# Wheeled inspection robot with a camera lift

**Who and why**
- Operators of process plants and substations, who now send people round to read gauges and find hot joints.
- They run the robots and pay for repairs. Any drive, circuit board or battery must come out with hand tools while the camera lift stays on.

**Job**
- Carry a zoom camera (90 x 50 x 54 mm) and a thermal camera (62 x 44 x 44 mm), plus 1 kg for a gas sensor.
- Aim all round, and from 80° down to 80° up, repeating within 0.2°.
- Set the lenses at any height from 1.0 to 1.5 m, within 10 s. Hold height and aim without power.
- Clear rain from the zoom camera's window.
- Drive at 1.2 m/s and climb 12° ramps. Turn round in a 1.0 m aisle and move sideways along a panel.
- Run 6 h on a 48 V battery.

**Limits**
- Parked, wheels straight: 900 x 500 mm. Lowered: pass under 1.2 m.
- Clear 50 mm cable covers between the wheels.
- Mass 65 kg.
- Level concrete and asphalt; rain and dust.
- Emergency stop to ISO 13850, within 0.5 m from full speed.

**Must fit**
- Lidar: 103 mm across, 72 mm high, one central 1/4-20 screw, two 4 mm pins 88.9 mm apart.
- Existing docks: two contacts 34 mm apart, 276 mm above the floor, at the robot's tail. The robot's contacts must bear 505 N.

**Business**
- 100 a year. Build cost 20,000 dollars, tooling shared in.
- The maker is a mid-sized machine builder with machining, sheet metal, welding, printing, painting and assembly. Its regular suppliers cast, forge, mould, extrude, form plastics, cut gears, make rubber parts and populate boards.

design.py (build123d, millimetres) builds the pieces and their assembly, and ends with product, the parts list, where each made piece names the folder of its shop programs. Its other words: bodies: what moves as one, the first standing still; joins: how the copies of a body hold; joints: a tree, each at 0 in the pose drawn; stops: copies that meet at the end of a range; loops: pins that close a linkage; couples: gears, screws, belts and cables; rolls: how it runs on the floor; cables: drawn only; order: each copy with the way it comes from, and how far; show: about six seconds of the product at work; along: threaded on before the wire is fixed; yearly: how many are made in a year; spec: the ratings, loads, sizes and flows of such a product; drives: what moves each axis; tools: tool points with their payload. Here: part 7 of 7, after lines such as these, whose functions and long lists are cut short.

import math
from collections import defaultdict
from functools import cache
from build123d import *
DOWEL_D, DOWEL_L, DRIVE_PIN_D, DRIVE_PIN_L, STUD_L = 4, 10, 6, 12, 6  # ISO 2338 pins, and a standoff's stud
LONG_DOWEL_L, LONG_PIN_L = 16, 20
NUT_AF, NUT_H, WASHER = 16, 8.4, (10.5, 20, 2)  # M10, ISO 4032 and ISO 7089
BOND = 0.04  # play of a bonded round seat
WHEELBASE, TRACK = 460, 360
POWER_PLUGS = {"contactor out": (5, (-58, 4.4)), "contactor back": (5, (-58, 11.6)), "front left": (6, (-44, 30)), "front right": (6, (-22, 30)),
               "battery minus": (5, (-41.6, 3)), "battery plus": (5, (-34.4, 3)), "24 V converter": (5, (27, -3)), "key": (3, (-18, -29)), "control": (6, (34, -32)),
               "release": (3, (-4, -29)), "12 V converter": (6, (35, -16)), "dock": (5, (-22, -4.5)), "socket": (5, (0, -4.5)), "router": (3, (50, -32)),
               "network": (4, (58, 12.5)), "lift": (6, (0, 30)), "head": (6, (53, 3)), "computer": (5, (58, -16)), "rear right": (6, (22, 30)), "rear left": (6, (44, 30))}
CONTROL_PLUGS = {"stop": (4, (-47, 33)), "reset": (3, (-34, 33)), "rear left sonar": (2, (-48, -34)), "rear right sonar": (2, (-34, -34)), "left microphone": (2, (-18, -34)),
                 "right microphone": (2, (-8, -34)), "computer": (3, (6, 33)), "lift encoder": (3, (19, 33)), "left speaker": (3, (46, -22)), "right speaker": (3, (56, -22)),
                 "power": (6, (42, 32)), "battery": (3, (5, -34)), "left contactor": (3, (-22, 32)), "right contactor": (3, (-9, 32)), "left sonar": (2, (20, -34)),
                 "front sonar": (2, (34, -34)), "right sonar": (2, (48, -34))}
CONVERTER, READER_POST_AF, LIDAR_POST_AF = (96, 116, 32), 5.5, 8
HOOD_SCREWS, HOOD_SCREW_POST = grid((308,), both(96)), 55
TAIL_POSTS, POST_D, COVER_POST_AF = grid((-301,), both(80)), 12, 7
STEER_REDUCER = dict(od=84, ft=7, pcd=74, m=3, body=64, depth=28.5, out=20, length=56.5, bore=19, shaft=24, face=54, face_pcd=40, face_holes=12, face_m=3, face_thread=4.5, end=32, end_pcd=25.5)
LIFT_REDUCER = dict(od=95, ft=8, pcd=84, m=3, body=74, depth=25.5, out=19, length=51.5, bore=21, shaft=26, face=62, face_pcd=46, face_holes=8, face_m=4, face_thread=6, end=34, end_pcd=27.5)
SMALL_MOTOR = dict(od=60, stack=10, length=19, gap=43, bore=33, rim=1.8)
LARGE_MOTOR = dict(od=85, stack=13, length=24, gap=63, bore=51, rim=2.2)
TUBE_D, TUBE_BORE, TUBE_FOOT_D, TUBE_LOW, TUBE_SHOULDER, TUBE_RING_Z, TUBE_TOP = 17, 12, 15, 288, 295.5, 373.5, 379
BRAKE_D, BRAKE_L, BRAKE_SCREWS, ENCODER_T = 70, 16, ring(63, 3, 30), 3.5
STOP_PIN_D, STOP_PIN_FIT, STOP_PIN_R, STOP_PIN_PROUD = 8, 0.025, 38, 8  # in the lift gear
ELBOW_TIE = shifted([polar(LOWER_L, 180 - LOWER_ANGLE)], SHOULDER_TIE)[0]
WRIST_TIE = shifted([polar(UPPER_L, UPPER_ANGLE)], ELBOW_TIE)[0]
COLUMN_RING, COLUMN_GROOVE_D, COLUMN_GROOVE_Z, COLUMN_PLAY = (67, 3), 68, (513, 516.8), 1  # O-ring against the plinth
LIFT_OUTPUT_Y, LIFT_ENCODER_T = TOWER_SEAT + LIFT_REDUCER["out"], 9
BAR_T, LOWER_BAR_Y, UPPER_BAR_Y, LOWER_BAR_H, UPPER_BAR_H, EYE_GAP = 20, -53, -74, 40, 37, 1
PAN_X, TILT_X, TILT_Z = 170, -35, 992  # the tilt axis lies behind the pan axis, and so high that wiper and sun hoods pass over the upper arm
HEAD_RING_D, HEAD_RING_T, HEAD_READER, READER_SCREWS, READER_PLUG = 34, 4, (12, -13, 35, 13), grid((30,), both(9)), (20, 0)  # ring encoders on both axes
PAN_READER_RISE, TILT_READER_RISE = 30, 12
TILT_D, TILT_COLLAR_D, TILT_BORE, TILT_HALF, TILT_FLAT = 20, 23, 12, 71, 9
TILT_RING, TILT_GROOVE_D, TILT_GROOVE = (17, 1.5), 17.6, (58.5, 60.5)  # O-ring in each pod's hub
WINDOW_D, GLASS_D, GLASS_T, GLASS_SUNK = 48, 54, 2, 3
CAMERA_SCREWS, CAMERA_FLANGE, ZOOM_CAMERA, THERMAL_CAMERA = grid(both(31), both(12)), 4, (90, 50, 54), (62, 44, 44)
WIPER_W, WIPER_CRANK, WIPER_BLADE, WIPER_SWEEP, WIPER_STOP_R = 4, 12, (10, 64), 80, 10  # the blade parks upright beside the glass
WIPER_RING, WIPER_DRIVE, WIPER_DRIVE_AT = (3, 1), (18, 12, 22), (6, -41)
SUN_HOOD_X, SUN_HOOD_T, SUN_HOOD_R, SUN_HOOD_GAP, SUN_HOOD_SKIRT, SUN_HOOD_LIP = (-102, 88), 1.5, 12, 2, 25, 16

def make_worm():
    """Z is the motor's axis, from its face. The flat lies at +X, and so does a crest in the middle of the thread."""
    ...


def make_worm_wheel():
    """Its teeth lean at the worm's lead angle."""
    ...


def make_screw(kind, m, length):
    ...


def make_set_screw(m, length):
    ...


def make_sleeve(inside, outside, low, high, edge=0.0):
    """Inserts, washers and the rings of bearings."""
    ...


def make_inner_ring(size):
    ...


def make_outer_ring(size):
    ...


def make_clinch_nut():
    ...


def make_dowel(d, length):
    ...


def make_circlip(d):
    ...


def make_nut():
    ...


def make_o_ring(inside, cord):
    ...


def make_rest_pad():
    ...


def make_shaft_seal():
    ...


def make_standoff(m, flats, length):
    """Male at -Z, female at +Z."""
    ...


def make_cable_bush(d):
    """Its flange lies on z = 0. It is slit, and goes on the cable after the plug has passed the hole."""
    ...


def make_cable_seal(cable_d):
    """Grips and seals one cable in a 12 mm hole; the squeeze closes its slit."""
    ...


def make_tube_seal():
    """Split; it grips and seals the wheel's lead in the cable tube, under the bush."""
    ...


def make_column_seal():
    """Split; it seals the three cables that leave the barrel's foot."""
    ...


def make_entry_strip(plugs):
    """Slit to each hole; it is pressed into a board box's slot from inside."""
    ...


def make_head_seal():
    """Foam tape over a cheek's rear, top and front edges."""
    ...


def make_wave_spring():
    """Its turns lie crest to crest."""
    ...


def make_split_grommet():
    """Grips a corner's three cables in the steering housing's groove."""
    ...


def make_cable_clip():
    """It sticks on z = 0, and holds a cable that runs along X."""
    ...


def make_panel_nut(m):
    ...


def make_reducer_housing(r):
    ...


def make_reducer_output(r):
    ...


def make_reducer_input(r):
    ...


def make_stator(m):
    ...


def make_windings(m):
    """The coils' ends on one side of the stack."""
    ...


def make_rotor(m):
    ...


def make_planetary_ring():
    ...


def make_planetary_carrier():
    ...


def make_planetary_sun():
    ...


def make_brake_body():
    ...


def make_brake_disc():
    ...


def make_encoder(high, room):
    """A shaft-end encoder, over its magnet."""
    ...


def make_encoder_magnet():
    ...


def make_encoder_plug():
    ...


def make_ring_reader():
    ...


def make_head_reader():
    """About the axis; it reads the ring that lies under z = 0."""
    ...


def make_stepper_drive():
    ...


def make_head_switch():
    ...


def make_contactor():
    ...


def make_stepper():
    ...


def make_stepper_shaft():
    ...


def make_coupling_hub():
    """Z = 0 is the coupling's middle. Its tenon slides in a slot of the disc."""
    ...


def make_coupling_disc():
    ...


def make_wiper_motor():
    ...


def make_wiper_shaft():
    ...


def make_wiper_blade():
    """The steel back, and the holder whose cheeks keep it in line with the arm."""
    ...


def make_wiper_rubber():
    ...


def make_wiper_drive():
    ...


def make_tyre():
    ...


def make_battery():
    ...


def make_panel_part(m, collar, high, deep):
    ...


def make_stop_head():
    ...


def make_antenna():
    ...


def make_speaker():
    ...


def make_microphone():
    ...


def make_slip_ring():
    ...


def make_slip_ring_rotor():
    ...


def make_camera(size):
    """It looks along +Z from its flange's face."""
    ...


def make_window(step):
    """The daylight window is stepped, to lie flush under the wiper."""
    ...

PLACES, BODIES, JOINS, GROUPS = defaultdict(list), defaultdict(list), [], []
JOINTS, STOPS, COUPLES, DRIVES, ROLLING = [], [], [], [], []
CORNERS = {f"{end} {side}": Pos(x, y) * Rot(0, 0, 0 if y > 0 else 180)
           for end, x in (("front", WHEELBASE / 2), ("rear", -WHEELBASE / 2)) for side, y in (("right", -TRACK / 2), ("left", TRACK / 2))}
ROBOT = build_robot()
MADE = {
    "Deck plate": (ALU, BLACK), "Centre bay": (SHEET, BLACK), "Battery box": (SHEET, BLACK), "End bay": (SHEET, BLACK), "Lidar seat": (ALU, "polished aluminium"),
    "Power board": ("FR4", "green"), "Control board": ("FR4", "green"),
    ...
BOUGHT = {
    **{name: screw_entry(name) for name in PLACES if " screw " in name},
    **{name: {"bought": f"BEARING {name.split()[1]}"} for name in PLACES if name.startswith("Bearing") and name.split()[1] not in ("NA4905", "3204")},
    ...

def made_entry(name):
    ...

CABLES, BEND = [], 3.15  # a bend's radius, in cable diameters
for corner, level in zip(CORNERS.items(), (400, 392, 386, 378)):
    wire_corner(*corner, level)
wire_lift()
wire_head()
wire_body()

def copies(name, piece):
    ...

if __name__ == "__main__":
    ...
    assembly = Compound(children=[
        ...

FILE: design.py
        *copies("Steering reducer input", make_reducer_input(STEER_REDUCER)),  # Steering reducer input
        *copies("Small motor rotor", make_rotor(SMALL_MOTOR)),  # Small motor rotor
        *copies("Small motor stator", make_stator(SMALL_MOTOR)),  # Small motor stator
        *copies("Small motor windings", make_windings(SMALL_MOTOR)),  # Small motor windings
        *copies("Steering encoder reader", make_ring_reader()),  # Steering encoder reader
        *copies("Steering encoder ring", make_sleeve(TUBE_FOOT_D, 29, 0, 3)),  # Steering encoder ring
        *copies("Cable bush 12", make_cable_bush(12)),  # Cable bush 12
        *copies("Split grommet", make_split_grommet()),  # Split grommet
        *copies("Bearing 6004 inner ring", make_inner_ring("6004")),  # Bearing 6004 inner ring
        *copies("Bearing 6004 outer ring", make_outer_ring("6004")),  # Bearing 6004 outer ring

        *copies("Shaft seal", make_shaft_seal()),  # Shaft seal
        *copies("Circlip 20", make_circlip(20)),  # Circlip 20
        *copies("Planetary ring", make_planetary_ring()),  # Planetary ring
        *copies("Planetary carrier", make_planetary_carrier()),  # Planetary carrier
        *copies("Planetary sun", make_planetary_sun()),  # Planetary sun
        *copies("Large motor rotor", make_rotor(LARGE_MOTOR)),  # Large motor rotor
        *copies("Bearing 6801 inner ring", make_inner_ring("6801")),  # Bearing 6801 inner ring
        *copies("Bearing 6801 outer ring", make_outer_ring("6801")),  # Bearing 6801 outer ring
        *copies("Large motor stator", make_stator(LARGE_MOTOR)),  # Large motor stator
        *copies("Large motor windings", make_windings(LARGE_MOTOR)),  # Large motor windings
        *copies("Brake body", make_brake_body()),  # Brake body
        *copies("Brake disc", make_brake_disc()),  # Brake disc
        *copies("Motor encoder", make_encoder(ENCODER_T, 15)),  # Motor encoder
        *copies("Encoder magnet", make_encoder_magnet()),  # Encoder magnet
        *copies("Cable bush 14", make_cable_bush(14)),  # Cable bush 14
        *copies("Cable bush 17", make_cable_bush(17)),  # Cable bush 17
        *copies("Cover standoff 110", make_standoff(4, COVER_POST_AF, 110)),  # Cover standoff 110
        *copies("Cover standoff 55", make_standoff(4, COVER_POST_AF, HOOD_SCREW_POST)),  # Cover standoff 55
        *copies("Stop button body", make_panel_part(16, 20, 5, 30)),  # Stop button body
        *copies("Stop button head", make_stop_head()),  # Stop button head
        *copies("Speaker", make_speaker()),  # Speaker
        *copies("Microphone", make_microphone()),  # Microphone
        *copies("Cover standoff 130", make_standoff(4, COVER_POST_AF, 130)),  # Cover standoff 130
        *copies("Antenna", make_antenna()),  # Antenna
        *copies("Socket nut M12", make_panel_nut(12)),  # Socket nut M12
        *copies("Lift reducer housing", make_reducer_housing(LIFT_REDUCER)),  # Lift reducer housing
        *copies("Lift reducer output", make_reducer_output(LIFT_REDUCER)),  # Lift reducer output
        *copies("Lift reducer input", make_reducer_input(LIFT_REDUCER)),  # Lift reducer input
        *copies("Service socket", make_panel_part(12, 15, 6, 14)),  # Service socket
        *copies("Drive pin", make_dowel(DRIVE_PIN_D, DRIVE_PIN_L)),  # Drive pin
        *copies("Circlip 25", make_circlip(25)),  # Circlip 25
        *copies("Lift encoder", make_encoder(LIFT_ENCODER_T, 38)),  # Lift encoder
        *copies("Lift encoder plug", make_encoder_plug()),  # Lift encoder plug
        *copies("Cable clip", make_cable_clip()),  # Cable clip
        *copies("Bearing 6805 inner ring", make_inner_ring("6805")),  # Bearing 6805 inner ring
        *copies("Bearing 6805 outer ring", make_outer_ring("6805")),  # Bearing 6805 outer ring
        *copies("Bearing 6001 inner ring", make_inner_ring("6001")),  # Bearing 6001 inner ring
        *copies("Bearing 6001 outer ring", make_outer_ring("6001")),  # Bearing 6001 outer ring
        *copies("Slip ring", make_slip_ring()),  # Slip ring
        *copies("Slip ring rotor", make_slip_ring_rotor()),  # Slip ring rotor
        *copies("Stepper motor", make_stepper()),  # Stepper motor
        *copies("Stepper shaft", make_stepper_shaft()),  # Stepper shaft
        *copies("Coupling hub", make_coupling_hub()),  # Coupling hub
        *copies("Coupling disc", make_coupling_disc()),  # Coupling disc
        *copies("Worm", make_worm()),  # Worm
        *copies("Bearing 625 inner ring", make_inner_ring("625")),  # Bearing 625 inner ring
        *copies("Bearing 625 outer ring", make_outer_ring("625")),  # Bearing 625 outer ring
        *copies("Bearing 6804 inner ring", make_inner_ring("6804")),  # Bearing 6804 inner ring
        *copies("Bearing 6804 outer ring", make_outer_ring("6804")),  # Bearing 6804 outer ring
        *copies("Stepper drive", make_stepper_drive()),  # Stepper drive
        *copies("Worm wheel", make_worm_wheel()),  # Worm wheel
        *copies("Thermal window", make_window(0)),  # Thermal window
        *copies("Thermal camera", make_camera(THERMAL_CAMERA)),  # Thermal camera
        *copies("Hood spacer", make_sleeve(3.2, 7, 0, SUN_HOOD_GAP)),  # Hood spacer
        *copies("Daylight window", make_window(GLASS_SUNK)),  # Daylight window
        *copies("Wiper motor", make_wiper_motor()),  # Wiper motor
        *copies("Wiper shaft", make_wiper_shaft()),  # Wiper shaft
        *copies("Wiper blade", make_wiper_blade()),  # Wiper blade
        *copies("Wiper rubber", make_wiper_rubber()),  # Wiper rubber
        *copies("Daylight camera", make_camera(ZOOM_CAMERA)),  # Daylight camera
        *copies("Clinch nut M5", make_clinch_nut()),  # Clinch nut M5
        *copies("Battery", make_battery()),  # Battery
        *copies("Tyre", make_tyre()),  # Tyre
        *copies("Reader standoff 30", make_standoff(3, READER_POST_AF, PAN_READER_RISE)),  # Reader standoff 30
        *copies("Reader standoff 12", make_standoff(3, READER_POST_AF, TILT_READER_RISE)),  # Reader standoff 12
        *copies("Contactor", make_contactor()),  # Contactor
        *copies("Power entry strip", make_entry_strip(POWER_PLUGS)),  # Power entry strip
        *copies("Control entry strip", make_entry_strip(CONTROL_PLUGS)),  # Control entry strip
        *copies("Reset button", make_panel_part(16, 20, 3, 22)),  # Reset button
        *copies("Brake release button", make_panel_part(16, 20, 3, 22)),  # Brake release button
        *copies("Tube seal", make_tube_seal()),  # Tube seal
        *copies("Cable seal 6", make_cable_seal(6)),  # Cable seal 6
        *copies("Column seal", make_column_seal()),  # Column seal
        *copies("Long dowel", make_dowel(DOWEL_D, LONG_DOWEL_L)),  # Long dowel
        *copies("Long pin", make_dowel(DRIVE_PIN_D, LONG_PIN_L)),  # Long pin
        *copies("Stop pin", make_dowel(STOP_PIN_D, LONG_PIN_L)),  # Stop pin
        *copies("Rest pad", make_rest_pad()),  # Rest pad
        *copies("Nut M10", make_nut()),  # Nut M10
        *copies("Washer M10", make_sleeve(*WASHER[:2], 0, WASHER[2])),  # Washer M10
        *copies("O-ring 67", make_o_ring(*COLUMN_RING)),  # O-ring 67
        *copies("O-ring 17", make_o_ring(*TILT_RING)),  # O-ring 17
        *copies("O-ring 3", make_o_ring(*WIPER_RING)),  # O-ring 3
        *copies("Bearing NA4905 inner ring", make_inner_ring("NA4905")),  # Bearing NA4905 inner ring
        *copies("Bearing NA4905 outer ring", make_outer_ring("NA4905")),  # Bearing NA4905 outer ring
        *copies("Bearing 3204 inner ring", make_inner_ring("3204")),  # Bearing 3204 inner ring
        *copies("Bearing 3204 outer ring", make_outer_ring("3204")),  # Bearing 3204 outer ring
        *copies("Bearing 6204 inner ring", make_inner_ring("6204")),  # Bearing 6204 inner ring
        *copies("Bearing 6204 outer ring", make_outer_ring("6204")),  # Bearing 6204 outer ring
        *copies("Wave spring", make_wave_spring()),  # Wave spring
        *copies("Head seal", make_head_seal()),  # Head seal
        *copies("Head encoder reader", make_head_reader()),  # Head encoder reader
        *copies("Head encoder ring", make_sleeve(TILT_D + BOND, HEAD_RING_D, 0, HEAD_RING_T)),  # Head encoder ring
        *copies("Ethernet switch", make_head_switch()),  # Ethernet switch
        *copies("Wiper drive", make_wiper_drive()),  # Wiper drive
        *copies("Button screw M3x6", make_screw("Button", 3, 6)),  # Button screw M3x6
        *copies("Button screw M3x8", make_screw("Button", 3, 8)),  # Button screw M3x8
        *copies("Button screw M3x10", make_screw("Button", 3, 10)),  # Button screw M3x10
        *copies("Button screw M3x12", make_screw("Button", 3, 12)),  # Button screw M3x12
        *copies("Button screw M3x25", make_screw("Button", 3, 25)),  # Button screw M3x25
        *copies("Button screw M4x8", make_screw("Button", 4, 8)),  # Button screw M4x8
        *copies("Button screw M4x10", make_screw("Button", 4, 10)),  # Button screw M4x10
        *copies("Button screw M4x12", make_screw("Button", 4, 12)),  # Button screw M4x12
        *copies("Button screw M4x16", make_screw("Button", 4, 16)),  # Button screw M4x16
        *copies("Button screw M4x20", make_screw("Button", 4, 20)),  # Button screw M4x20
        *copies("Cap screw M2x3", make_screw("Cap", 2, 3)),  # Cap screw M2x3
        *copies("Cap screw M2x4", make_screw("Cap", 2, 4)),  # Cap screw M2x4
        *copies("Cap screw M3x6", make_screw("Cap", 3, 6)),  # Cap screw M3x6
        *copies("Cap screw M3x8", make_screw("Cap", 3, 8)),  # Cap screw M3x8
        *copies("Cap screw M3x10", make_screw("Cap", 3, 10)),  # Cap screw M3x10
        *copies("Cap screw M3x12", make_screw("Cap", 3, 12)),  # Cap screw M3x12
        *copies("Cap screw M3x16", make_screw("Cap", 3, 16)),  # Cap screw M3x16
        *copies("Cap screw M3x20", make_screw("Cap", 3, 20)),  # Cap screw M3x20
        *copies("Cap screw M3x25", make_screw("Cap", 3, 25)),  # Cap screw M3x25
        *copies("Cap screw M3x40", make_screw("Cap", 3, 40)),  # Cap screw M3x40
        *copies("Cap screw M4x8", make_screw("Cap", 4, 8)),  # Cap screw M4x8
        *copies("Cap screw M4x10", make_screw("Cap", 4, 10)),  # Cap screw M4x10
        *copies("Cap screw M4x12", make_screw("Cap", 4, 12)),  # Cap screw M4x12
        *copies("Cap screw M4x16", make_screw("Cap", 4, 16)),  # Cap screw M4x16
        *copies("Cap screw M5x8", make_screw("Cap", 5, 8)),  # Cap screw M5x8
        *copies("Cap screw M5x10", make_screw("Cap", 5, 10)),  # Cap screw M5x10
        *copies("Cap screw M5x12", make_screw("Cap", 5, 12)),  # Cap screw M5x12
        *copies("Cap screw M5x16", make_screw("Cap", 5, 16)),  # Cap screw M5x16
        *copies("Cap screw M6x10", make_screw("Cap", 6, 10)),  # Cap screw M6x10
        *copies("Cap screw M6x12", make_screw("Cap", 6, 12)),  # Cap screw M6x12
        *copies("Cap screw M6x20", make_screw("Cap", 6, 20)),  # Cap screw M6x20
        *copies("Cap screw M6x25", make_screw("Cap", 6, 25)),  # Cap screw M6x25
        *copies("Cap screw M6x50", make_screw("Cap", 6, 50)),  # Cap screw M6x50
        *copies("Cap screw M8x20", make_screw("Cap", 8, 20)),  # Cap screw M8x20
        *copies("Set screw M3x4", make_set_screw(3, 4)),  # Set screw M3x4
        *copies("Set screw M3x5", make_set_screw(3, 5)),  # Set screw M3x5
        *copies("Set screw M4x6", make_set_screw(4, 6)),  # Set screw M4x6
        *copies("Set screw M5x12", make_set_screw(5, 12)),  # Set screw M5x12
        *copies("Tapping screw M2.9x9.5", make_screw("Tapping", 2.9, 9.5)),  # Tapping screw M2.9x9.5
        *copies("Tapping screw M2.9x13", make_screw("Tapping", 2.9, 13)),  # Tapping screw M2.9x13
    ])

SPIN = math.degrees(math.atan2(WHEELBASE, TRACK))  # the steering angle for turning on the spot
STEERED = lambda angle: {f"{name} steering": angle * (1 if name in ("front right", "rear left") else -1) for name in CORNERS}

product = {
    "name": "Wheeled inspection robot with a folding camera lift",
    "yearly": 100,
    "pieces": {**{name: made_entry(name) for name in MADE}, **BOUGHT},
    "bodies": {"chassis": [], **BODIES},
    # Glue on round metal seats and on the gears' hexagons is a retaining compound. Every thread in metal gets a medium threadlocker;
    # the pivot pins are drawn up to 45 N m.
    "joins": JOINS,
    "joints": JOINTS,
    "stops": STOPS,
    "loops": [{"between": ["lower tie bar", "elbow"], "at": [ELBOW_TIE[0], LOWER_BAR_Y, ELBOW_TIE[1]], "axis": [0, 1, 0]},
              {"between": ["upper tie bar", "carrier"], "at": [WRIST_TIE[0], UPPER_BAR_Y, WRIST_TIE[1]], "axis": [0, 1, 0]}],
    "couples": COUPLES,
    # On 15 degrees a wheel needs 6 of its 12 N m, and its brake holds 18. The folded lift asks 78 of its 100 N m (40 N m x 62 / 24),
    # and its brake holds more than its peak. The worms lock themselves, and give 0.26 N m x 50 x 0.4. Steering, lift, tilt and wiper end on hard stops; the controller turns back 1 to 5 degrees
    # short of them, by absolute encoders, and the wiper's drive finds its parking stop by its current.
    # Raised, the robot drives at 0.5 m/s at most, and the tilt sensor stops its wheels at 2 degrees and keeps the lift down on slopes over 5 degrees.
    "drives": DRIVES,
    "tools": [{"on": "Sensor plate-1", "at": [PAN_X + TILT_X, 0, TILT_Z], "payload_kg": 1}],
    "rolls": {"along": [1, 0, 0], "wheels": ROLLING},
    # Rails. Battery: 48 V, 60 A, by two single cores of 6 mm2 (5 mm, as to the contactors) to the 40 A fuse on the power board. Its management
    #     counts the charge, and sends it with current, cell voltages and temperatures over CAN, by a 3 mm lead to the control board.
    #   Charging: 55 V, 4 A, by 2 x 0.75 mm2; contacts and socket each have their own 7 A fuse and diode, so each is dead unless its own charger feeds it.
    #     The controller senses both inlets, and stops the docking as soon as the contacts are live; it also reads the battery's volts ahead of the contactors.
    #   Logic: 48 V, by a 5 A fuse to the rear converter, which the key switch turns on through a 1 A fuse.
    #   12 V, 10 A, from that converter: computer with lidar and depth camera (7 A fuse), control board, router, and cameras with the gas sensor (2 A each).
    #   Drives: 48 V, 40 A, through two DC contactors in series, precharged through 22 ohm. A diode returns the motors' current to the battery.
    #     A 10 A fuse for each corner (4.7 A rated; at peak 7.7 A for the wheel and 2.2 A to steer) and for the lift (4 A), and a 5 A one for the front converter.
    #   24 V, from the front converter by a 2 A fuse: the two stepper drives.
    # Stop (category 1): each of the button's two contacts drops a self-holding force-guided relay, with no delay. Either one opens the drives' safe stop
    #   input by wire, and they brake: 0.5 s and 0.4 m from full speed. Each also starts a timer, whose own relay opens both contactors 0.8 s later; then
    #   the brakes are closed. Only the reset button on the tail starts them again, through the mirror contacts of the contactors and of the timed relays.
    #   The release button beside it opens the four wheel brakes from the battery (2 A fuse) for towing.
    # Drive cable, 6 mm, high-flex: 2 x 1 mm2 (1.8 mm, 15 A) and two pairs of 0.14 mm2 (CAN; stop input and release), 4.4 mm under a 0.8 mm jacket.
    # Corner: a drive cable to the steering drive, and from there another to the wheel's drive in the leg.
    #   Steering drive: motor (15 A peak) by a 5 mm sleeved lead of 3 x 1 mm2 with its Hall wires, ring encoder by a 3 mm one.
    #   Wheel drive: motor (20 A peak) by a 5 mm sleeved lead of 3 x 1.5 mm2, brake and encoder by a 3 mm one each.
    # Lift: a drive cable up the column to its drive, wired as a wheel's, with brake and encoder on one plug; the arm's encoder goes to the control board.
    # Head: a 6 mm cable (24 V, 12 V, CAN, Ethernet from the router) to the slip ring; from there one lead to each stepper drive and one to the
    #   Ethernet switch, which feeds both cameras. Each stepper and its axis's ring encoder hang on their drive, the wiper's drive on the zoom camera.
    #   A 2 mm lead takes 12 V and CAN from the slip ring to the gas sensor's socket in the head's cover; it is soldered there once it is threaded.
    # Control board: CAN, five sonars, speakers, microphones, and a serial line to the computer. Computer: lidar, depth camera, router.
    # Each lead that is threaded, but the gas sensor's, has a keyed push-in plug of 10 mm, which passes the 12 mm bores before their slit bushes go in; it passes
    #   the pan spindle's 14 mm beside two 3 mm leads and a 2 mm one, and the column's 18 mm beside the 6 and the 3 mm one.
    "cables": CABLES,
    # Boards and fuses lie behind the side panels, contactors and front steering drives under the hood, the wheels' drives under their domes, the battery
    # under the floor, and computer, router and rear steering drives on the tray behind the tail cover; the lift stays on for all of these.
    "order": [*GROUPS, *ROBOT.steps],
    "show": [{"move": {"roll": 400}, "seconds": 1.2},
             {"move": {"lift": 55}, "seconds": 1.5},
             {"move": {"pan": -70, "tilt": 25}, "seconds": 0.9},
             {"move": {"pan": 60, "tilt": -30, "wiper": WIPER_SWEEP}, "seconds": 1.1},
             {"move": {"pan": 0, "tilt": 0, "wiper": 0, "lift": 0, **STEERED(SPIN)}, "seconds": 1.5},
             {"move": STEERED(0), "seconds": 0.5}],
    "spec": {"grams": 65000,
             "volts": 48, "run_hours": 6,
             "loads": [{"on": "Charging block-1", "newtons": 505, "way": [1, 0, 0]}]},  # all that the tyres can push against the dock
}
